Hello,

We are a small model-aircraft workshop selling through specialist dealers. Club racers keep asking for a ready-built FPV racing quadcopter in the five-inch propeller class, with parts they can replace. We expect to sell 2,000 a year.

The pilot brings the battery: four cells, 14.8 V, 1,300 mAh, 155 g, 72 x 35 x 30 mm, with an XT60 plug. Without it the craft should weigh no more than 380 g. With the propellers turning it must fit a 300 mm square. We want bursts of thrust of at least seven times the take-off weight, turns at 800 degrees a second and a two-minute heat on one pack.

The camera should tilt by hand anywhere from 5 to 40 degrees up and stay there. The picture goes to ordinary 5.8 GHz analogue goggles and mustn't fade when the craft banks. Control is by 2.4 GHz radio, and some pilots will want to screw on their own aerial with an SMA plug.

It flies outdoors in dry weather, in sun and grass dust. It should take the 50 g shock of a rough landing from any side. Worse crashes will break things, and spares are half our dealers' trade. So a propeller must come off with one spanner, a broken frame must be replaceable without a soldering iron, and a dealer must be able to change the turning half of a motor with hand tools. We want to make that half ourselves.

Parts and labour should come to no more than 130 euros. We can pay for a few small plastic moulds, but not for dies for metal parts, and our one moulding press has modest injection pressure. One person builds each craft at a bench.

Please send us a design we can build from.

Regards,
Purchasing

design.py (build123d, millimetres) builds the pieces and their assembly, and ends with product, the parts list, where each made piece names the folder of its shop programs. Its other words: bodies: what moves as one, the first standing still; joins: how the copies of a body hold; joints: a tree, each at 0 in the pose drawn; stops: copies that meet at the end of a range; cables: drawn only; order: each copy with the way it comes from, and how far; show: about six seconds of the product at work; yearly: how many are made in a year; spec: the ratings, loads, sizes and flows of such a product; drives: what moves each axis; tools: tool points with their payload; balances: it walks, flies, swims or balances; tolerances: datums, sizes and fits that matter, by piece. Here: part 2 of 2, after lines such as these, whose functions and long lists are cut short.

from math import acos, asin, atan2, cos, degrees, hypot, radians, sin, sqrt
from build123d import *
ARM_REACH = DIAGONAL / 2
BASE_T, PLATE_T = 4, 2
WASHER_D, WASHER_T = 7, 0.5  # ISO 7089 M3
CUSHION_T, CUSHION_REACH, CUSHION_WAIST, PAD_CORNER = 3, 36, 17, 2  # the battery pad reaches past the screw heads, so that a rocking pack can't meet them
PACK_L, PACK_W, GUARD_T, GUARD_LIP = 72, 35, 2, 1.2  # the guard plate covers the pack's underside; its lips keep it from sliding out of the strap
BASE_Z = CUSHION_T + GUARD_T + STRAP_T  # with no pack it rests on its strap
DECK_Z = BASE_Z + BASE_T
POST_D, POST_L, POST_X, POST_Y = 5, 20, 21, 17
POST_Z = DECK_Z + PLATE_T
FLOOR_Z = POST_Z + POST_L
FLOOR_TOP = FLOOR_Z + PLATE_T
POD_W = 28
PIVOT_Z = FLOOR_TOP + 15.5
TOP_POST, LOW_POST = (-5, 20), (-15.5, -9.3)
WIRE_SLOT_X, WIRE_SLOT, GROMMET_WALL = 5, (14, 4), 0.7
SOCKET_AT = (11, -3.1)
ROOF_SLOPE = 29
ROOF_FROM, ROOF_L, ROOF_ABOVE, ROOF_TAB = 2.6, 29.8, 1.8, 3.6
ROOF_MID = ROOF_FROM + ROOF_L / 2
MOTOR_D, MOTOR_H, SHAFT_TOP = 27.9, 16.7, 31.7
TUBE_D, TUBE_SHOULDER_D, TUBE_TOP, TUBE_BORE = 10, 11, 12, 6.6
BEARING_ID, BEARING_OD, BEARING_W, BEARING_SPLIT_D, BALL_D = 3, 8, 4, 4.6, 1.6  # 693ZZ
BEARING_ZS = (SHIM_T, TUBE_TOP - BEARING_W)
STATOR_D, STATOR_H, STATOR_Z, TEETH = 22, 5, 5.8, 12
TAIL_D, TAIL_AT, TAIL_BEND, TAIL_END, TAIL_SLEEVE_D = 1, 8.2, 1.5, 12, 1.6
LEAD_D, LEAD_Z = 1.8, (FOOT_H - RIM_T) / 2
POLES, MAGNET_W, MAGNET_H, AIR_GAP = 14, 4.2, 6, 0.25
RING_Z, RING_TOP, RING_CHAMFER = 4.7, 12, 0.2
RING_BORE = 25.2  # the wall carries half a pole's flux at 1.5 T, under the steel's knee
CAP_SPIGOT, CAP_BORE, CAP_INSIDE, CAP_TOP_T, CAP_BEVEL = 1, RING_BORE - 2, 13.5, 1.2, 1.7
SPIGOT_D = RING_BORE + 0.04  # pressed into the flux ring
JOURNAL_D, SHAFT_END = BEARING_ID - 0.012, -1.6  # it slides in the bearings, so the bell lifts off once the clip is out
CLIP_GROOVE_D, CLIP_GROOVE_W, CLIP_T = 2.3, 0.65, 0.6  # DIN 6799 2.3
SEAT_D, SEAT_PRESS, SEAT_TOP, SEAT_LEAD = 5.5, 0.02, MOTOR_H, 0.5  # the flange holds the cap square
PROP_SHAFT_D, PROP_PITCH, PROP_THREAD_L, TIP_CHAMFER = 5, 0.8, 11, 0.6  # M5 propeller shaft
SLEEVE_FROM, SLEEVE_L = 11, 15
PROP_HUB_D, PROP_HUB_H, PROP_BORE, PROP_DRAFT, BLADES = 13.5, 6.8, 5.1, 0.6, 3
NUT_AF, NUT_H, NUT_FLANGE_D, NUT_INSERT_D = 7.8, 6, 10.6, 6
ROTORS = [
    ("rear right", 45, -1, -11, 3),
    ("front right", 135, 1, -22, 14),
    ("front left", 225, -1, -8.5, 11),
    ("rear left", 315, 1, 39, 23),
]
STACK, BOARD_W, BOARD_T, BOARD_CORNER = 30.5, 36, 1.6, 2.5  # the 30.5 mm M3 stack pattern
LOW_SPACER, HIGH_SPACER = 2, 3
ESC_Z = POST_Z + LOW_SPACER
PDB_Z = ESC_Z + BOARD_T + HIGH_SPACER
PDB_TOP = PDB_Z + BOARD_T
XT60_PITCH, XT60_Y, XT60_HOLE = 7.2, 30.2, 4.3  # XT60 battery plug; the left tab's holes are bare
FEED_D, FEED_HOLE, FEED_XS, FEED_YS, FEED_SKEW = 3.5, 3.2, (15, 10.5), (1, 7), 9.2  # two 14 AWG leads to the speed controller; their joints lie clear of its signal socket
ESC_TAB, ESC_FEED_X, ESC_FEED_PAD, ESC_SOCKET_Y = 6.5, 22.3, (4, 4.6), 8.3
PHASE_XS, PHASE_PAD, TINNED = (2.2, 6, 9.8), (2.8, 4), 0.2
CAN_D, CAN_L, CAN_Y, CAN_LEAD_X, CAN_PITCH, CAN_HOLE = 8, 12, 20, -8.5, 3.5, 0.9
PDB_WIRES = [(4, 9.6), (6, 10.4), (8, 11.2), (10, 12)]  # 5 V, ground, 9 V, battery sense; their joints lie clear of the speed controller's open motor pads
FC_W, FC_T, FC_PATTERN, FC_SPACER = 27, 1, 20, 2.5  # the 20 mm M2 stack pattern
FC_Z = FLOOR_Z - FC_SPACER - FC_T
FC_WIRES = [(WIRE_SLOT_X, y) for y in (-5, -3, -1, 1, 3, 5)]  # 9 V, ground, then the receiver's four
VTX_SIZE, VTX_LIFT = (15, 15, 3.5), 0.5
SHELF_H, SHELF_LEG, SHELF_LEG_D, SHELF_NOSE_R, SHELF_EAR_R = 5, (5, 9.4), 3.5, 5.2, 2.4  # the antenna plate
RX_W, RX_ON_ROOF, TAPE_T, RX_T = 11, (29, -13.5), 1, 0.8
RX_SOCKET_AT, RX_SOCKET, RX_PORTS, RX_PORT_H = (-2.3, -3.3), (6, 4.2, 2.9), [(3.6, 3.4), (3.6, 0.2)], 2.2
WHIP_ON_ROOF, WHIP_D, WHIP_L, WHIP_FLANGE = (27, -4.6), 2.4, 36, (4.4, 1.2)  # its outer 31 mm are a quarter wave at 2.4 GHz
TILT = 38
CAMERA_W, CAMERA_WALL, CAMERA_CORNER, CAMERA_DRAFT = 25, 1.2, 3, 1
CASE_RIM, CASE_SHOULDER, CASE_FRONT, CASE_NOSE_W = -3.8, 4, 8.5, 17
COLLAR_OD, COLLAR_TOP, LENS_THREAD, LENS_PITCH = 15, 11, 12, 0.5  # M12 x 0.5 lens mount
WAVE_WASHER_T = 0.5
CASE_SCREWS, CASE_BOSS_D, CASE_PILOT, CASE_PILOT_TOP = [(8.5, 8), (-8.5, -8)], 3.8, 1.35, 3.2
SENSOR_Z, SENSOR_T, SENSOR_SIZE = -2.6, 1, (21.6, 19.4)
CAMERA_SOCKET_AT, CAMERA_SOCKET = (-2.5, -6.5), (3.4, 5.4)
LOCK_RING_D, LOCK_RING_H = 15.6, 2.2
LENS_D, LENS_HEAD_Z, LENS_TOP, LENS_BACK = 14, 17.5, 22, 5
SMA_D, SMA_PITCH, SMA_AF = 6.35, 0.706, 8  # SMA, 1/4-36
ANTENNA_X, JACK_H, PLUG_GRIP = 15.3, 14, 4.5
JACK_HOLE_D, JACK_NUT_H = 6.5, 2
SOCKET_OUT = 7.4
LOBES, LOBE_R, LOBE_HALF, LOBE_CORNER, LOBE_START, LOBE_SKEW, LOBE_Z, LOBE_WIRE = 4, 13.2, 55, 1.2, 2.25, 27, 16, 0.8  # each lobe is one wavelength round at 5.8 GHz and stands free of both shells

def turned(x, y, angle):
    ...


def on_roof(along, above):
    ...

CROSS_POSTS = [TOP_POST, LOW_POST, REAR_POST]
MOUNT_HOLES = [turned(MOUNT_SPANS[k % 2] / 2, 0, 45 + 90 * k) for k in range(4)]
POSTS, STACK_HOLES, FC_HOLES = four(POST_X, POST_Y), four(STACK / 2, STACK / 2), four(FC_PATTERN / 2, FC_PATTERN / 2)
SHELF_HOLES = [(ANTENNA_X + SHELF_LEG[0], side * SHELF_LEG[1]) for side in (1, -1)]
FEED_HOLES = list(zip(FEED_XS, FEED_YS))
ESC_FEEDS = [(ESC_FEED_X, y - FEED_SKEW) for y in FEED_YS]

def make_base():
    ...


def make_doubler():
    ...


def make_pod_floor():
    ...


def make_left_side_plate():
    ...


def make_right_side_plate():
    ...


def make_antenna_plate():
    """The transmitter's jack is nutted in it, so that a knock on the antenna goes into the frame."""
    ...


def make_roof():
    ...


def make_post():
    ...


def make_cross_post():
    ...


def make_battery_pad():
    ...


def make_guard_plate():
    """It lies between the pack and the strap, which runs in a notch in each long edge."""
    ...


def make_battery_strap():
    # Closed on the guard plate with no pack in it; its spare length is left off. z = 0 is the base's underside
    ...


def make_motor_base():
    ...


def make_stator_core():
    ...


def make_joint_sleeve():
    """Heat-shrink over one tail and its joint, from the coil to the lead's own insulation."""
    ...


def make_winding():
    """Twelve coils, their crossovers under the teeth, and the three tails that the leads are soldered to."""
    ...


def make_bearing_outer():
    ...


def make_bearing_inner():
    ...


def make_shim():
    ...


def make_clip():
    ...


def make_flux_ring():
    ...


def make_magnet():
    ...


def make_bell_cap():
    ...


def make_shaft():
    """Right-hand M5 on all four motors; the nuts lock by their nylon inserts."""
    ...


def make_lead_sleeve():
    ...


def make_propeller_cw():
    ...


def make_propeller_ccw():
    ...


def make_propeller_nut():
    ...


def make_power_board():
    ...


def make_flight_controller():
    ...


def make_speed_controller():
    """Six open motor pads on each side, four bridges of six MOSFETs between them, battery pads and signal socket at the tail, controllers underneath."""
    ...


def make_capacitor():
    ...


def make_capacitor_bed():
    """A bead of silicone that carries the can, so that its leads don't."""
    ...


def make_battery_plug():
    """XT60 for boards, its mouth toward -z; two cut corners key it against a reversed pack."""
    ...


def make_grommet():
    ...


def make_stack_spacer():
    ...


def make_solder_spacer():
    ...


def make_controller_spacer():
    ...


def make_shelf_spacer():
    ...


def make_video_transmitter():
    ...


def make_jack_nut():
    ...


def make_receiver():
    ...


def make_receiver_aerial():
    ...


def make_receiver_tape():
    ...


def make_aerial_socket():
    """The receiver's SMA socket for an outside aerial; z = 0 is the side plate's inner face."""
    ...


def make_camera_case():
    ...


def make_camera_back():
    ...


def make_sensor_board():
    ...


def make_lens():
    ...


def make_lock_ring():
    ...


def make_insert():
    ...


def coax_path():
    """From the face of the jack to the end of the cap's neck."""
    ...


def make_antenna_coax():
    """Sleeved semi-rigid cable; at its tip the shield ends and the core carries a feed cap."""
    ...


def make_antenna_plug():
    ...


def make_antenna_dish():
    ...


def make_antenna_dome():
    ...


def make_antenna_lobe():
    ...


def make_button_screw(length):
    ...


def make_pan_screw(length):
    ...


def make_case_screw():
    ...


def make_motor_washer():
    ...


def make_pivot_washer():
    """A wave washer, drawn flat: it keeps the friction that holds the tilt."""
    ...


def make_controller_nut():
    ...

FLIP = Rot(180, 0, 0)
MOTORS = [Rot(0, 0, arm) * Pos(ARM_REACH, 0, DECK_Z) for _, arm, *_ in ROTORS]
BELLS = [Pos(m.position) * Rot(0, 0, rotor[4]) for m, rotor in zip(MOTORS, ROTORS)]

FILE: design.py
PROPS = [Pos(m.position) * Pos(0, 0, MOTOR_H) * Rot(0, 0, rotor[3]) for m, rotor in zip(MOTORS, ROTORS)]
CAMERA = Pos(0, 0, PIVOT_Z) * Rot(0, TILT - 90, 0)
JACK = Pos(ANTENNA_X, 0, FLOOR_TOP + JACK_H)
NECK = JACK * coax_path()[1]
SIDES = (-1, 1)
CAN = Pos(0, CAN_Y, PDB_TOP) * Rot(0, 0, 90)
SHELF_TOP = FLOOR_TOP + SHELF_H + PLATE_T


def in_pod(place, y, way):
    """A place of the side plates at that y, with z pointing along way * y."""
    return Pos(place[0], y, PIVOT_Z + place[1]) * Rot(-90 * way, 0, 0)


ROOF = Pos(on_roof(ROOF_MID, ROOF_ABOVE)[0], 0, PIVOT_Z + on_roof(ROOF_MID, ROOF_ABOVE)[1]) * Rot(0, ROOF_SLOPE, 0)
RECEIVER = in_pod(on_roof(*RX_ON_ROOF), POD_W / 2, -1) * Rot(0, 0, -ROOF_SLOPE)
WHIP = in_pod(on_roof(*WHIP_ON_ROOF), POD_W / 2, 1)

if __name__ == "__main__":
    post_, cross_post, motor_base, core, winding = make_post(), make_cross_post(), make_motor_base(), make_stator_core(), make_winding()
    outer, inner, shim, clip, shaft = make_bearing_outer(), make_bearing_inner(), make_shim(), make_clip(), make_shaft()
    cap, flux_ring, magnet, sleeve, motor_screw = make_bell_cap(), make_flux_ring(), make_magnet(), make_lead_sleeve(), make_button_screw(8)
    cw, ccw, nut = make_propeller_cw(), make_propeller_ccw(), make_propeller_nut()
    pod_screw, post_screw, stack_screw = make_button_screw(8), make_button_screw(12), make_button_screw(14)
    pivot_screw, controller_screw, case_screw = make_pan_screw(5), make_pan_screw(8), make_case_screw()
    stack_spacer, solder_spacer, controller_spacer, controller_nut = make_stack_spacer(), make_solder_spacer(), make_controller_spacer(), make_controller_nut()
    joint_sleeve, shelf_spacer, shelf_screw = make_joint_sleeve(), make_shelf_spacer(), make_pan_screw(12)
    insert, washer, motor_washer, lobe = make_insert(), make_pivot_washer(), make_motor_washer(), make_antenna_lobe()
    outside = POD_W / 2 + PLATE_T
    assembly = Compound(children=[
        Pos(0, 0, BASE_Z) * make_base(),  # Base-1
        Pos(0, 0, DECK_Z) * make_doubler(),  # Doubler-1
        Pos(0, 0, BASE_Z - CUSHION_T) * make_battery_pad(),  # Battery pad-1
        Pos(0, 0, BASE_Z - CUSHION_T - GUARD_T) * make_guard_plate(),  # Guard plate-1
        Pos(0, 0, BASE_Z) * make_battery_strap(),  # Battery strap-1
        *[Pos(x, y, POST_Z) * post_ for x, y in POSTS],  # Post
        *[Pos(x, y, BASE_Z) * FLIP * post_screw for x, y in POSTS],  # Post screw, thread lock
        Pos(0, 0, FLOOR_Z) * make_pod_floor(),  # Pod floor-1
        in_pod((0, 0), -POD_W / 2, -1) * make_left_side_plate(),  # Left side plate-1
        in_pod((0, 0), outside, -1) * make_right_side_plate(),  # Right side plate-1
        ROOF * make_roof(),  # Roof-1
        *[in_pod(place, -POD_W / 2, 1) * cross_post for place in CROSS_POSTS],  # Cross post
        *[in_pod(place, side * outside, side) * pod_screw for side in SIDES for place in CROSS_POSTS],  # Pod screw, thread lock
        *[Pos(x, y, FLOOR_TOP) * pod_screw for x, y in POSTS],  # Pod screw, thread lock
        *[m * motor_base for m in MOTORS],  # Motor base
        *[m * Pos(x, y, -BASE_T - WASHER_T) * motor_washer for m in MOTORS for x, y in MOUNT_HOLES],  # Motor washer
        *[m * Pos(x, y, -BASE_T - WASHER_T) * FLIP * motor_screw for m in MOTORS for x, y in MOUNT_HOLES],  # Motor screw, thread lock
        *[m * Pos(0, 0, STATOR_Z) * core for m in MOTORS],  # Stator core
        *[m * Pos(0, 0, STATOR_Z) * winding for m in MOTORS],  # Stator winding
        *[m * Pos(0, k * LEAD_D, STATOR_Z) * joint_sleeve for m in MOTORS for k in (-1, 0, 1)],  # Joint sleeve
        *[m * Pos(-SLEEVE_FROM - SLEEVE_L, 0, LEAD_Z) * sleeve for m in MOTORS],  # Lead sleeve
        *[m * Pos(0, 0, z) * outer for m in MOTORS for z in BEARING_ZS],  # Bearing outer ring
        *[m * Pos(0, 0, z) * inner for m in MOTORS for z in BEARING_ZS],  # Bearing inner ring
        *[b * shaft for b in BELLS],  # Motor shaft
        *[m * shim for m in MOTORS],  # Shim
        *[m * Pos(0, 0, -CLIP_GROOVE_W) * clip for m in MOTORS],  # Shaft clip
        *[b * cap for b in BELLS],  # Bell cap
        *[b * Pos(0, 0, RING_Z) * flux_ring for b in BELLS],  # Flux ring
        *[b * Rot(0, 0, 360 / POLES * k) * Pos(0, 0, RING_TOP - CAP_SPIGOT - MAGNET_H) * magnet for b in BELLS for k in range(POLES)],  # Magnet
        *[p * cw for p in PROPS[0::2]],  # Propeller CW
        *[p * ccw for p in PROPS[1::2]],  # Propeller CCW
        *[p * Pos(0, 0, PROP_HUB_H) * nut for p in PROPS],  # Propeller nut
        *[Pos(x, y, BASE_Z) * FLIP * stack_screw for x, y in STACK_HOLES],  # Stack screw, thread lock
        *[Pos(x, y, POST_Z) * stack_spacer for x, y in STACK_HOLES],  # Stack spacer
        Pos(0, 0, ESC_Z) * make_speed_controller(),  # Speed controller-1
        *[Pos(x, y, PDB_Z - HIGH_SPACER) * solder_spacer for x, y in STACK_HOLES],  # Solder spacer
        Pos(0, 0, PDB_Z) * make_power_board(),  # Power board-1
        CAN * make_capacitor(),  # Capacitor-1
        CAN * make_capacitor_bed(),  # Capacitor bed-1
        Pos(0, XT60_Y, PDB_Z) * make_battery_plug(),  # Battery plug-1
        Pos(WIRE_SLOT_X, 0, FLOOR_Z) * make_grommet(),  # Grommet-1
        Pos(0, 0, FC_Z) * make_flight_controller(),  # Flight controller-1
        *[Pos(x, y, FC_Z + FC_T) * controller_spacer for x, y in FC_HOLES],  # Controller spacer
        *[Pos(x, y, FLOOR_TOP) * controller_screw for x, y in FC_HOLES],  # Controller screw, thread lock
        *[Pos(x, y, FC_Z) * FLIP * controller_nut for x, y in FC_HOLES],  # Controller nut
        Pos(ANTENNA_X, 0, FLOOR_TOP) * make_video_transmitter(),  # Video transmitter-1
        Pos(ANTENNA_X, 0, FLOOR_TOP + SHELF_H) * make_antenna_plate(),  # Antenna plate-1
        Pos(ANTENNA_X, 0, SHELF_TOP) * make_jack_nut(),  # Jack nut-1
        *[Pos(x, y, FLOOR_TOP) * shelf_spacer for x, y in SHELF_HOLES],  # Transmitter spacer
        *[Pos(x, y, SHELF_TOP) * shelf_screw for x, y in SHELF_HOLES],  # Transmitter screw, thread lock
        *[Pos(x, y, FLOOR_Z) * FLIP * controller_nut for x, y in SHELF_HOLES],  # Transmitter nut
        RECEIVER * make_receiver_tape(),  # Receiver tape-1
        RECEIVER * Pos(0, 0, TAPE_T) * make_receiver(),  # Receiver-1
        WHIP * make_receiver_aerial(),  # Receiver aerial-1
        in_pod(SOCKET_AT, -POD_W / 2, -1) * make_aerial_socket(),  # Aerial socket-1
        CAMERA * make_camera_case(),  # Camera case-1
        CAMERA * make_camera_back(),  # Camera back-1
        CAMERA * make_sensor_board(),  # Sensor board-1
        CAMERA * make_lens(),  # Lens-1
        CAMERA * Pos(0, 0, COLLAR_TOP) * make_lock_ring(),  # Lock ring-1
        *[CAMERA * Pos(x, y, CASE_RIM - CAMERA_WALL) * FLIP * case_screw for x, y in CASE_SCREWS],  # Case screw
        *[in_pod((0, 0), side * POD_W / 2, side) * insert for side in SIDES],  # Pivot insert
        *[in_pod((0, 0), side * outside, side) * washer for side in SIDES],  # Pivot washer
        *[in_pod((0, 0), side * (outside + WAVE_WASHER_T), side) * pivot_screw for side in SIDES],  # Pivot screw, nylon patch
        JACK * make_antenna_plug(),  # Antenna plug-1
        JACK * make_antenna_coax(),  # Antenna coax-1
        NECK * make_antenna_dish(),  # Antenna dish-1
        NECK * make_antenna_dome(),  # Antenna dome-1
        *[NECK * Pos(0, 0, LOBE_Z) * Rot(0, 0, 360 / LOBES * k) * Rot(LOBE_SKEW, 0, 0) * lobe for k in range(LOBES)],  # Antenna lobe
    ])


# ---------------------------------------------------------------- product


def copies(name, count, first=1):
    return [f"{name}-{k}" for k in range(first, first + count)]


def of_motor(name, motor, each=1):
    return copies(name, each, motor * each + 1)


def propeller_of(motor):
    return f"Propeller {'CCW' if ROTORS[motor][2] > 0 else 'CW'}-{motor // 2 + 1}"


def point(place, x=0, y=0, z=0):
    return [round(v, 3) for v in (place * Pos(x, y, z)).position]


def way(place, x, y, z):
    return [round(b - a, 4) for a, b in zip(point(place), point(place, x, y, z))]


def put(names, direction=None, travel=None, **more):
    step = {"put": [names] if isinstance(names, str) else list(names), **more}
    return {**step, "from": list(direction), "travel": travel} if direction else step


def thread(male, d, pitch, start, end):
    return {"male": male, "d": d, "pitch": pitch, "from": list(start), "to": list(end)}


def made(folder, material, finish, **more):
    return {"folder": folder, "material": material, "finish": finish, **more}


def bought(name, material, finish, grams, **more):
    return {"bought": name, "material": material, "finish": finish, "grams": grams, **more}


def black(name):
    return {"bought": name, "finish": "blackened steel"}


CARBON = "phenolic laminate"
PROP_PLASTIC = "PA6-GF30"  # glass-filled nylon fills the thin trailing edge, which polycarbonate doesn't
CARBON_BLACK, RED, ORANGE, GREY = "#1c1d20 plastic", "#c8202a anodised aluminium", "#ffbb38 plastic", "#8e9a9e plastic"
ABOVE, BELOW, LEFT, RIGHT = (0, 0, 1), (0, 0, -1), (0, -1, 0), (0, 1, 0)
EACH_MOTOR = range(len(ROTORS))
STATOR = "wound 2205 stator, 12 slots, 2300 rpm/V, for a sensorless brushless motor 14.8 V 18 A, 30 A peak"
BEARING = "shielded ball bearing 693ZZ 3x8x4"
PIGTAIL = "sleeved RG402 coax with SMA plug"

pieces = {
    "Base": made("base", CARBON, CARBON_BLACK),
    "Doubler": made("doubler", CARBON, CARBON_BLACK),
    "Pod floor": made("pod_floor", CARBON, CARBON_BLACK),
    "Left side plate": made("left_side_plate", CARBON, CARBON_BLACK, threads=[thread(False, SMA_D, SMA_PITCH, (*SOCKET_AT, 0), (*SOCKET_AT, PLATE_T))]),
    "Right side plate": made("right_side_plate", CARBON, CARBON_BLACK),
    "Roof": made("roof", CARBON, CARBON_BLACK),
    "Antenna plate": made("antenna_plate", CARBON, CARBON_BLACK),
    "Post": made("post", "aluminium 6061-T6", RED),
    "Cross post": made("cross_post", "aluminium 6061-T6", RED),
    "Battery pad": made("battery_pad", "rubber EPDM", "black rubber"),
    "Guard plate": made("guard_plate", CARBON, CARBON_BLACK),
    "Battery strap": bought("hook-and-loop battery strap 15 x 200", "fabric", "black fabric", 3),
    "Post screw, thread lock": black("ISO7380 M3x12"),
    "Pod screw, thread lock": black("ISO7380 M3x8"),
    "Stack screw, thread lock": black("ISO7380 M3x14"),
    "Motor screw, thread lock": black("ISO7380 M3x8"),  # 3.5 into the foot, 1 short of the coils
    "Motor washer": black("ISO7089 M3"),
    "Motor base": made("motor_base", "aluminium 6061-T6", RED),
    "Stator core": bought(STATOR, "electrical steel M270-35A", "#4a5a4c paint", 7.5),
    "Stator winding": bought(STATOR, "copper", "copper", 3.5),
    "Joint sleeve": bought("heat-shrink sleeve 2.4 mm, 135 C", "rubber", "black rubber", 0.02),
    "Lead sleeve": bought("adhesive-lined heat-shrink sleeve 5 mm", "rubber", "black rubber", 0.1),
    "Bearing outer ring": bought(BEARING, "bearing steel 100Cr6", "steel", 0.55),
    "Bearing inner ring": bought(BEARING, "bearing steel 100Cr6", "steel", 0.25),
    "Motor shaft": made("motor_shaft", "alloy steel 42CrMo4", "blackened steel"),
    "Shim": bought("brass shim washer 3 x 4.5 x 0.3", "brass C260", "brass", 0.02),
    "Shaft clip": {"bought": "DIN6799 2.3"},
    "Bell cap": made("bell_cap", "aluminium 7075-T6", "#141416 anodised aluminium"),
    "Flux ring": made("flux_ring", "mild steel S235", "#141416 paint"),
    "Magnet": bought("N52 neodymium arc magnet 6 x 4.2 x 1.3", "neodymium", "nickel", 0.25),
    "Propeller CW": made("propeller_cw", PROP_PLASTIC, ORANGE),
    "Propeller CCW": made("propeller_ccw", PROP_PLASTIC, ORANGE),
    "Propeller nut": bought("M5 flanged aluminium lock nut with nylon insert", "aluminium 6061-T6", "#d8203c anodised aluminium", 0.6, threads=[thread(False, PROP_SHAFT_D, PROP_PITCH, (0, 0, 0), (0, 0, NUT_H))]),
    "Stack spacer": bought("nylon spacer 3.2 x 5.5 x 2", "PA6", "black plastic", 0.04),
    "Solder spacer": bought("through-hole solder spacer M3 x 3 with 3.8 pilot, black with a tinned pilot", "brass C360", "#26262a nickel", 0.35, threads=[thread(False, 3, 0.5, (0, 0, 0), (0, 0, HIGH_SPACER + BOARD_T))]),
    "Speed controller": bought("4-in-1 brushless speed controller, 3-4S 16.8 V, 4 x 30 A, 35 A burst, DShot", "FR4", "black plastic", 12),
    "Power board": made("power_board", "FR4", "black plastic"),
    "Capacitor": bought("low-ESR electrolytic capacitor 470 uF 25 V, 8 x 12", "aluminium 5052-H32", "black plastic", 1.2),
    "Capacitor bed": bought("neutral-cure silicone adhesive", "silicone", "black rubber", 0.1),
    "Battery plug": bought("XT60 upright plug for boards, 60 A, 180 A burst", "PA6", "black plastic", 3.5),
    "Grommet": bought("oblong rubber grommet 14 x 4 for 2 mm sheet", "rubber EPDM", "black rubber", 0.1),
    "Flight controller": made("flight_controller", "FR4", "black plastic"),
    "Controller spacer": bought("nylon spacer 2.2 x 4 x 2.5", "PA6", "black plastic", 0.03),
    "Controller screw, thread lock": black("ISO7045 M2x8"),
    "Controller nut": black("ISO4032 M2"),
    "Video transmitter": bought("5.8 GHz video transmitter 25-200 mW, 7-24 V, 0.3 A at 9 V, with JST-SH supply socket, 5 V camera output and SMA bulkhead jack", "FR4", "dark grey paint", 5,
                                threads=[thread(True, SMA_D, SMA_PITCH, (0, 0, JACK_H), (0, 0, SHELF_H + 1))]),
    "Jack nut": bought("SMA nut 1/4-36 with captive toothed washer", "brass C360", "gold", 0.4, threads=[thread(False, SMA_D, SMA_PITCH, (0, 0, 0), (0, 0, JACK_NUT_H))]),
    "Transmitter spacer": bought("aluminium spacer 2.2 x 3.5 x 5", "aluminium 6061-T6", "#141416 anodised aluminium", 0.08),
    "Transmitter screw, thread lock": black("ISO7045 M2x12"),
    "Transmitter nut": black("ISO4032 M2"),
    "Receiver": bought("2.4 GHz diversity radio receiver 5 V 0.1 A, with two U.FL ports and JST-SH socket", "FR4", "#1d3a2a plastic", 1),
    "Receiver aerial": bought("2.4 GHz whip aerial in a flanged tube, with U.FL lead", "PA6", "black plastic", 0.5),
    "Receiver tape": made("receiver_tape", "foam", "black foam"),
    "Aerial socket": bought("SMA bulkhead socket with U.FL pigtail", "brass C360", "gold", 2.5, threads=[thread(True, SMA_D, SMA_PITCH, (0, 0, PLATE_T + SOCKET_OUT), (0, 0, 0))]),
    "Camera case": made("camera_case", "ABS", "black plastic", threads=[thread(False, LENS_THREAD, LENS_PITCH, (0, 0, COLLAR_TOP), (0, 0, CASE_FRONT - CAMERA_WALL))]),
    "Camera back": made("camera_back", "ABS", "black plastic"),
    "Sensor board": bought("1/3 inch analogue camera sensor board 5 V 0.1 A", "FR4", "#1d3a2a plastic", 2.5),
    "Lens": bought("M12 x 0.5 camera lens, 2.8 mm", "glass", "black plastic", 4.5, threads=[thread(True, LENS_THREAD, LENS_PITCH, (0, 0, LENS_BACK), (0, 0, LENS_HEAD_Z))]),
    "Lock ring": bought("M12 x 0.5 lens lock ring", "ABS", "black plastic", 0.3, threads=[thread(False, LENS_THREAD, LENS_PITCH, (0, 0, 0), (0, 0, LOCK_RING_H))]),
    "Case screw": black("TAPPING 1.7x7"),
    "Pivot insert": {"bought": "INSERT M2x3"},
    "Pivot washer": bought("light wave spring washer 2.2 x 5, 0.9 free, 40 N at 0.5", "spring steel", "blackened steel", 0.02),
    "Pivot screw, nylon patch": black("ISO7045 M2x5"),
    "Antenna plug": bought(PIGTAIL, "brass C360", "gold", 2.5, threads=[thread(False, SMA_D, SMA_PITCH, (0, 0, -PLUG_GRIP), (0, 0, 0))]),
    "Antenna coax": bought(PIGTAIL, "copper", "#dc2a26 plastic", 4),  # it is bought straight, then bent and stripped by hand
    "Antenna dish": made("antenna_dish", "ASA", GREY),
    "Antenna dome": made("antenna_dome", "ASA", GREY),
    "Antenna lobe": made("antenna_lobe", "copper", "copper"),
}

TURNING = [("Motor shaft", 1), ("Shim", 1), ("Shaft clip", 1), ("Bearing inner ring", 2), ("Bell cap", 1), ("Flux ring", 1), ("Magnet", POLES), ("Propeller nut", 1)]
bodies = {
    "frame": ["Base-1"],
    **{f"{ROTORS[m][0]} rotor": [c for name, each in TURNING for c in of_motor(name, m, each)] + [propeller_of(m)] for m in EACH_MOTOR},
    "camera": ["Camera case-1", "Camera back-1", "Sensor board-1", "Lens-1", "Lock ring-1", *copies("Case screw", 2), *copies("Pivot insert", 2), *copies("Pivot screw, nylon patch", 2)],
}


def motor_joins(m):
    base, cap, flux_ring = f"Motor base-{m + 1}", f"Bell cap-{m + 1}", f"Flux ring-{m + 1}"
    return [
        *[[bearing, base, "press"] for bearing in of_motor("Bearing outer ring", m, 2)],  # with retaining compound, since heat eases the fit
        [f"Stator core-{m + 1}", base, "glue"],
        [f"Motor shaft-{m + 1}", cap, "press"],
        [flux_ring, cap, "press"],  # with retaining compound
        [f"Lead sleeve-{m + 1}", base, "glue"],  # it fills the gap under the rim and takes the leads' pull
        *[[magnet_, flux_ring, "glue"] for magnet_ in of_motor("Magnet", m, POLES)],
        [f"Shaft clip-{m + 1}", f"Motor shaft-{m + 1}", "snap"],
    ]


joins = [
    *[join for m in EACH_MOTOR for join in motor_joins(m)],
    ["Battery pad-1", "Base-1", "glue"],
    *[[c, "Power board-1", "solder"] for c in [*copies("Solder spacer", 4), "Capacitor-1", "Battery plug-1"]],
    *[[c, "Capacitor bed-1", "glue"] for c in ("Capacitor-1", "Power board-1")],
    ["Grommet-1", "Pod floor-1", "snap"],
    ["Receiver tape-1", "Right side plate-1", "glue"],
    ["Receiver-1", "Receiver tape-1", "glue"],
    ["Receiver aerial-1", "Right side plate-1", "glue"],
    ["Aerial socket-1", "Left side plate-1", "glue"],  # it is screwed into the plate up to its flange, with epoxy on thread and flange
    *[[c, "Camera case-1", "press"] for c in copies("Pivot insert", 2)],  # knurled and melted in, which holds far more than a plain press fit
    ["Antenna dish-1", "Antenna coax-1", "glue"],
    ["Antenna dome-1", "Antenna dish-1", "weld"],  # ultrasonic, with its energy ridge left off
    *[[c, "Antenna coax-1", "solder"] for c in copies("Antenna lobe", LOBES)],
]

# The lens tilts up until its head meets the top cross post, and down until the head's rear edge meets the low one.
HEAD_EDGE = (LENS_HEAD_Z, LENS_D / 2)
TILT_MOST = degrees(atan2(TOP_POST[1], -TOP_POST[0]) - asin((LENS_D + POST_D) / 2 / hypot(*TOP_POST)))
TILT_LEAST = degrees(atan2(LOW_POST[1], -LOW_POST[0]) + atan2(HEAD_EDGE[1], HEAD_EDGE[0])
                     + acos((hypot(*LOW_POST) ** 2 + hypot(*HEAD_EDGE) ** 2 - (POST_D / 2) ** 2) / (2 * hypot(*LOW_POST) * hypot(*HEAD_EDGE))))
TILT_RANGE = [round(TILT_LEAST - TILT, 1), round(TILT_MOST - TILT, 1)]
joints = [
    *[{"name": f"{name} rotor", "type": "hinge", "on": "frame", "moves": f"{name} rotor", "at": point(MOTORS[m], z=TUBE_TOP / 2), "axis": [0, 0, hand]} for m, (name, _, hand, *_) in enumerate(ROTORS)],
    {"name": "camera tilt", "type": "hinge", "on": "frame", "moves": "camera", "at": [0, 0, PIVOT_Z], "axis": [0, 1, 0], "range": TILT_RANGE, "holds_by": ["Left side plate-1", "Camera case-1"]},  # both plates rub alike
]

# 4.15 mN m an ampere, less 1 A of idle current: 18 A lasting, 30 A peak. At 25,000 rpm a propeller asks 0.11 N m (28 A) and gives 10 N.
# The speed controller brakes electrically.
drives = [{"joint": f"{ROTORS[m][0]} rotor", "by": [f"Stator core-{m + 1}", f"Flux ring-{m + 1}"], "rated": 0.07, "peak": 0.12, "speed": 25000 * 6, "brake": False} for m in EACH_MOTOR]


def wire(d, finish, *stations):
    """stations: (point, direction) on the frame, or (point, direction, body)."""
    return {"d": d, "finish": finish, "through": [[s[2] if len(s) > 2 else "frame", list(s[0]), list(s[1])] for s in stations]}


def motor_lead(m, k):
    """Out through the sleeve, along the arm, round the outside of the post and in at the waist, on to an open pad on top of the speed controller."""
    arm = Rot(0, 0, ROTORS[m][1])
    sx, sy = (1 if v > 0 else -1 for v in turned(1, 0, ROTORS[m][1]))
    out, z, on_pad = sx * sy, DECK_Z + LEAD_Z, ESC_Z + BOARD_T + TINNED + LEAD_D / 2
    run = [(ARM_REACH - TAIL_END, 0, 0, z), (ARM_REACH - SLEEVE_FROM - SLEEVE_L, 0, 0, z), (52, 2, 0.15, z), (35 + k / 2, 5.5, 0.35, z + 2.5)]
    stations = [(point(arm, u, out * (v + k * LEAD_D * (1 + slope / 3)), height), way(arm, -1, out * slope, (height - z) / 10)) for u, v, slope, height in run]
    x = PHASE_XS[1 - k]
    return wire(LEAD_D, "black rubber", *stations, ((sx * (x + 2), sy * (BOARD_W / 2 + 2.6), on_pad), (-sx, -sy, 0)), ((sx * x, sy * (BOARD_W - PHASE_PAD[1]) / 2, on_pad), (0, -sy, 0)))


def feed_lead(k, finish, arrival, *over):
    """Up from the speed controller's battery pad and over the power board's edge; its bared end turns down through a hole."""
    return wire(FEED_D, finish, ((*ESC_FEEDS[k], ESC_Z + BOARD_T + TINNED + FEED_D / 2), (0, 0.8, 1)), *over, ((*FEED_HOLES[k], PDB_TOP + FEED_D / 2), arrival))


def harness_pin(k):
    return (FC_W / 2, k - 3.5, FC_Z - 1.5), (1, 0, 0)


def throttle_wire(k):
    """Out of the flight controller's socket, over the feed leads and down into the speed controller's socket."""
    y, z = ESC_SOCKET_Y + k - 1.5, ESC_Z + BOARD_T + 1.5
    return wire(THIN, "black rubber", harness_pin(k), ((23.5 - k * 0.7, y - 7, FC_Z - 2.5), (1, 1.2, -0.4)), ((25.5 - k * 0.5, y - 0.5, PDB_TOP + 1), (0, 0.3, -1)), ((BOARD_W / 2, y, z), (-1, 0, 0)))


def receiver_wire(k):
    """Up through the grommet, behind the camera and into the receiver's socket."""
    x, y = FC_WIRES[2 + k]
    mouth = point(RECEIVER, RX_SOCKET_AT[0] + 1.5 - k, RX_SOCKET_AT[1] - RX_SOCKET[1] / 2, TAPE_T + RX_T + RX_SOCKET[2] / 2)
    return wire(THIN, "black rubber", ((x, y, FC_Z + FC_T), ABOVE), ((x, y, FLOOR_TOP - 0.5), ABOVE), ((7, y + 3.6, FLOOR_TOP + 4.1 - k * 0.5), (0.1, 1, 0.35)), (mouth, way(RECEIVER, 0, 1, -0.6)))


def supply_wire(k):
    """Out of the flight controller's socket, round in a half circle and down into the power board."""
    (x0, y0, z0), out = harness_pin(7 - k)
    (x, y), z = PDB_WIRES[k], PDB_TOP + 3
    bow = (x0 + hypot(y - y0, z - z0) / 2, (y0 + y) / 2, (z0 + z) / 2)
    return wire(THIN, "black rubber", ((x0, y0, z0), out), (bow, (0, y - y0, z - z0)), ((x0, y, z), (-1, 0, 0)), ((x + 3, y, z), (-1, 0, 0)), ((x, y, PDB_TOP), BELOW))


THIN = 0.7  # 30 AWG signal wire
# Battery rail: the pilot's 4-cell pack, 14.8 V, 6 A in a hover, 60 A lasting and 120 A in bursts, plugs upward into the XT60 under the power board's right tab,
#   so that its lead stays below the arms. The left tab carries the same rail on two bare holes. Two 14 AWG leads take it to the speed controller,
#   with the capacitor and a surge clamp across it. As on all such craft there is no fuse: unplugging isolates, and the regulators limit their own current.
# Motors: each takes three 20 AWG leads from its own 30 A bridge of the speed controller, which reads the rotor by back-EMF.
#   There are no brakes, encoders or fans. The radio's arming switch and the failsafe stop all four through the flight controller.
# 5 V rail, 0.4 A, from the power board's step-down converter: flight controller (3.3 V for processor and gyro) and receiver.
# 9 V rail, 0.3 A, from a second converter and its LC filter, which hold it down to 10 V at the pack: through the flight controller to the video transmitter, which feeds the camera.
# Receiver: four wires on one plug, so that the right side plate comes off; one port goes to its whip, the other to the socket for a pilot's own aerial.
# Harness, plugged into the flight controller: four throttle lines to the speed controller; 5 V, ground, 9 V and battery sense from the power board.
# The small plugs of the harness, the receiver's, the transmitter's and the camera's leads and the pigtails are left off, and the camera's three wires are one cable
cables = [
    feed_lead(0, "black rubber", (-4, 3, -1.5)), feed_lead(1, "red rubber", (-4, 0, -0.6), ((BOARD_W / 2, 4.5, PDB_TOP + 2), (-4, 3, 0.3))),
    *[motor_lead(m, k) for m in EACH_MOTOR for k in (-1, 0, 1)],
    *[throttle_wire(k) for k in range(len(ROTORS))],
    *[supply_wire(k) for k in range(len(PDB_WIRES))],
    *[wire(THIN, finish, ((x, y, FC_Z + FC_T), ABOVE), ((x, y, FLOOR_TOP - 1), ABOVE), ((ANTENNA_X - 7, (y - 4) / 2, FLOOR_TOP + 2.5), (1, 0, 0))) for (x, y), finish in zip(FC_WIRES, ("red rubber", "black rubber"))],
    *[receiver_wire(k) for k in range(4)],
    wire(1.1, "black rubber", (point(CAMERA, *CAMERA_SOCKET_AT, SENSOR_Z - 3.4), way(CAMERA, 0, 0, -1), "camera"), ((11.5, -11.5, FLOOR_TOP + 4.6), (1, -0.4, -0.5)), ((16.5, -VTX_SIZE[1] / 2, FLOOR_TOP + 2.2), RIGHT)),
    wire(1.1, "black rubber", ((SOCKET_AT[0] + 2.4, 4 - POD_W / 2, PIVOT_Z + SOCKET_AT[1]), (1, 0, 0)), ((21.5, -2, PIVOT_Z - 3.5), RIGHT), (point(RECEIVER, *RX_PORTS[1], TAPE_T + RX_PORT_H), RIGHT)),
    wire(1.1, "black rubber", (point(WHIP, z=-WHIP_FLANGE[1]), LEFT), (point(RECEIVER, 0.8, 6.2, 7.6), way(RECEIVER, 1, -1, 0)), (point(RECEIVER, *RX_PORTS[0], TAPE_T + RX_PORT_H), RIGHT)),
]


def motor_group(m):
    n, low, high = m + 1, 2 * m + 1, 2 * m + 2
    # The finished bell is spun on a balancer and trimmed to 0.04 g mm (G6.3) with epoxy putty in the cap's groove; the putty differs on each and is left off
    bell = [put(f"Bell cap-{n}"), put(f"Motor shaft-{n}", BELOW, 22), put(f"Flux ring-{n}", BELOW, 16), put(of_motor("Magnet", m, POLES), BELOW, 15)]
    stator = [put([f"Stator core-{n}", f"Stator winding-{n}"]), *[put(c, along=f"Stator winding-{n}") for c in of_motor("Joint sleeve", m, 3)]]
    return {"group": f"motor {n}", "steps": [
        put(f"Motor base-{n}"),
        put([f"Bearing outer ring-{low}", f"Bearing inner ring-{low}"], BELOW, 6),
        put([f"Bearing outer ring-{high}", f"Bearing inner ring-{high}"], ABOVE, 6),
        {"group": f"stator {n}", "steps": stator},
        put(f"@stator {n}", ABOVE, 13),
        put(f"Lead sleeve-{n}", way(MOTORS[m], -1, 0, 0), 6),
        {"group": f"bell {n}", "steps": bell},
        put(f"@bell {n}", ABOVE, 16),
        put(f"Shim-{n}", BELOW, 4),
        put(f"Shaft clip-{n}", way(MOTORS[m], -1, 0, 0), 18),
    ]}


LENS_WAY, NECK_WAY = way(CAMERA, 0, 0, 1), way(NECK, 0, 0, 1)
BACK_WAY = way(CAMERA, 0, 0, -1)
camera_steps = [
    put("Camera case-1"), put("Pivot insert-1", LEFT, 5), put("Pivot insert-2", RIGHT, 5),
    put("Sensor board-1", BACK_WAY, 6), put("Camera back-1", BACK_WAY, 6), put(copies("Case screw", 2), BACK_WAY, 9),
    {"group": "lens", "steps": [put("Lens-1"), put("Lock ring-1", BACK_WAY, 12)]}, put("@lens", LENS_WAY, 9),
]
antenna_steps = [
    put(["Antenna coax-1", "Antenna plug-1"]), put("Antenna dish-1", NECK_WAY, 21),
    put(copies("Antenna lobe", LOBES), NECK_WAY, 14),  # the four overlap, so a jig sets them on together
    put("Antenna dome-1", NECK_WAY, 12),
]

floor_steps = [
    put("Pod floor-1"), put("Grommet-1", ABOVE, 4),
    put(copies("Controller screw, thread lock", 4), ABOVE, 10), put(copies("Controller spacer", 4), BELOW, 8), put("Flight controller-1", BELOW, 5), put(copies("Controller nut", 4), BELOW, 4),
    {"group": "transmitter", "steps": [put("Video transmitter-1"), put("Antenna plate-1", ABOVE, 11), put("Jack nut-1", ABOVE, 9)]},
    put(copies("Transmitter spacer", 2), ABOVE, 4), put("@transmitter", ABOVE, 7), put(copies("Transmitter screw, thread lock", 2), ABOVE, 14), put(copies("Transmitter nut", 2), BELOW, 5),
]
# The frame lies on its left side in a nest, so that each plate stays in its slots by its weight; the camera is screwed to the left plate before the right one goes on.
pod_steps = [
    {"group": "left side", "steps": [put("Left side plate-1"), put("Aerial socket-1", RIGHT, 12), put(copies("Cross post", 3), RIGHT, 5), put(copies("Pod screw, thread lock", 3), LEFT, 10)]},
    put("@left side", LEFT, 40), put("Roof-1", RIGHT, 34),
    {"group": "antenna", "steps": antenna_steps}, put("@antenna", path=[[0, 0, 5], [-3, 0, 0], [0, 0, 30]]),
    {"group": "camera", "steps": camera_steps}, put("@camera", RIGHT, 36), put("Pivot washer-1", LEFT, 3), put("Pivot screw, nylon patch-1", LEFT, 7),
    {"group": "right side", "steps": [put("Right side plate-1"), put("Receiver aerial-1", LEFT, 40), put("Receiver tape-1", LEFT, 3), put("Receiver-1", LEFT, 3)]},
    put("@right side", RIGHT, 12), put(copies("Pod screw, thread lock", 3, 4), RIGHT, 10), put("Pivot washer-2", RIGHT, 3), put("Pivot screw, nylon patch-2", RIGHT, 7),
]
power_steps = [
    put("Power board-1"), put(copies("Solder spacer", 4), BELOW, 4), put("Battery plug-1", BELOW, 5), put("Capacitor-1", ABOVE, 4), put("Capacitor bed-1", in_place="poured"),
]
# The speed controller lies open on the pins of the building jig while the twelve motor leads are soldered from above. The power board goes on after,
# and the two feed leads are soldered last, on the tab behind it; for a repair they come off one by one, and the board lifts off its four screws.
stack_steps = [
    put(copies("Stack spacer", 4), ABOVE, 4), put("Speed controller-1", ABOVE, 22),
    {"group": "power", "steps": power_steps}, put("@power", ABOVE, 32), put(copies("Stack screw, thread lock", 4), BELOW, 16),
]
order = [
    put("Base-1"), put("Doubler-1", ABOVE, 4), put("Battery pad-1", BELOW, 4),
    put(copies("Post", 4), ABOVE, 4), put(copies("Post screw, thread lock", 4), BELOW, 14),
    *[step for m in EACH_MOTOR for step in (
        motor_group(m), put(f"@motor {m + 1}", ABOVE, 6), put(of_motor("Motor washer", m, 4), BELOW, 2), put(of_motor("Motor screw, thread lock", m, 4), BELOW, 10))],
    *stack_steps,
    {"group": "floor", "steps": floor_steps}, put("@floor", ABOVE, 12), put(copies("Pod screw, thread lock", 4, 7), ABOVE, 10),
    *pod_steps,
    # The strap is drawn through the base before the boards cover it, and is closed here, since the guard plate hides the screws under the base
    put("Guard plate-1", BELOW, 4), put("Battery strap-1", in_place="threaded"),
    put([propeller_of(m) for m in EACH_MOTOR], ABOVE, 17), put(copies("Propeller nut", 4), ABOVE, 10),
]


def spin(turns):
    return {f"{name} rotor": 360 * turns for name, *_ in ROTORS}


product = {
    "name": "FPV racing quadcopter",
    "yearly": 2000,
    "pieces": pieces,
    "bodies": bodies,
    "joins": joins,
    "joints": joints,
    "stops": [{"joint": "camera tilt", "at": TILT_RANGE[0], "between": ["Lens-1", "Cross post-2"]}, {"joint": "camera tilt", "at": TILT_RANGE[1], "between": ["Lens-1", "Cross post-1"]}],
    "drives": drives,
    "balances": True,
    "tools": [{"on": "Battery pad-1", "at": [0, 0, BASE_Z - CUSHION_T], "payload_kg": 0.155}],  # the pilot's 4-cell 1300 mAh pack, which the strap holds against the pad
    "tolerances": {
        "Motor base": {"features": [*[{"at": [0, 0, z + BEARING_W / 2], "size": "JS6"} for z in BEARING_ZS], {"at": [TUBE_D / 2, 0, STATOR_Z + STATOR_H / 2], "size": "h7"}]},
        "Motor shaft": {"features": [{"at": [JOURNAL_D / 2, 0, TUBE_TOP / 2], "size": "js6"}, {"at": [(SEAT_D + SEAT_PRESS) / 2, 0, CAP_INSIDE + 1], "size": "js5"}]},
        "Bell cap": {"features": [{"at": [0, 0, CAP_INSIDE + 1.5], "size": "H6"}, {"at": [SPIGOT_D / 2, 0, RING_TOP - CAP_SPIGOT / 2], "size": "js6"}]},
        "Flux ring": {"features": [{"at": [RING_BORE / 2, 0, (RING_TOP - RING_Z) / 2], "size": "H7"}]},
    },
    "cables": cables,
    "order": order,
    "show": [
        {"move": {"camera tilt": -30}, "seconds": 1},
        {"move": {"camera tilt": 5}, "seconds": 1},
        {"move": spin(2), "seconds": 1.5},
        {"move": spin(12), "seconds": 3, "steady": True},
    ],
    "spec": {"grams": 342, "volts": 14.8},
}
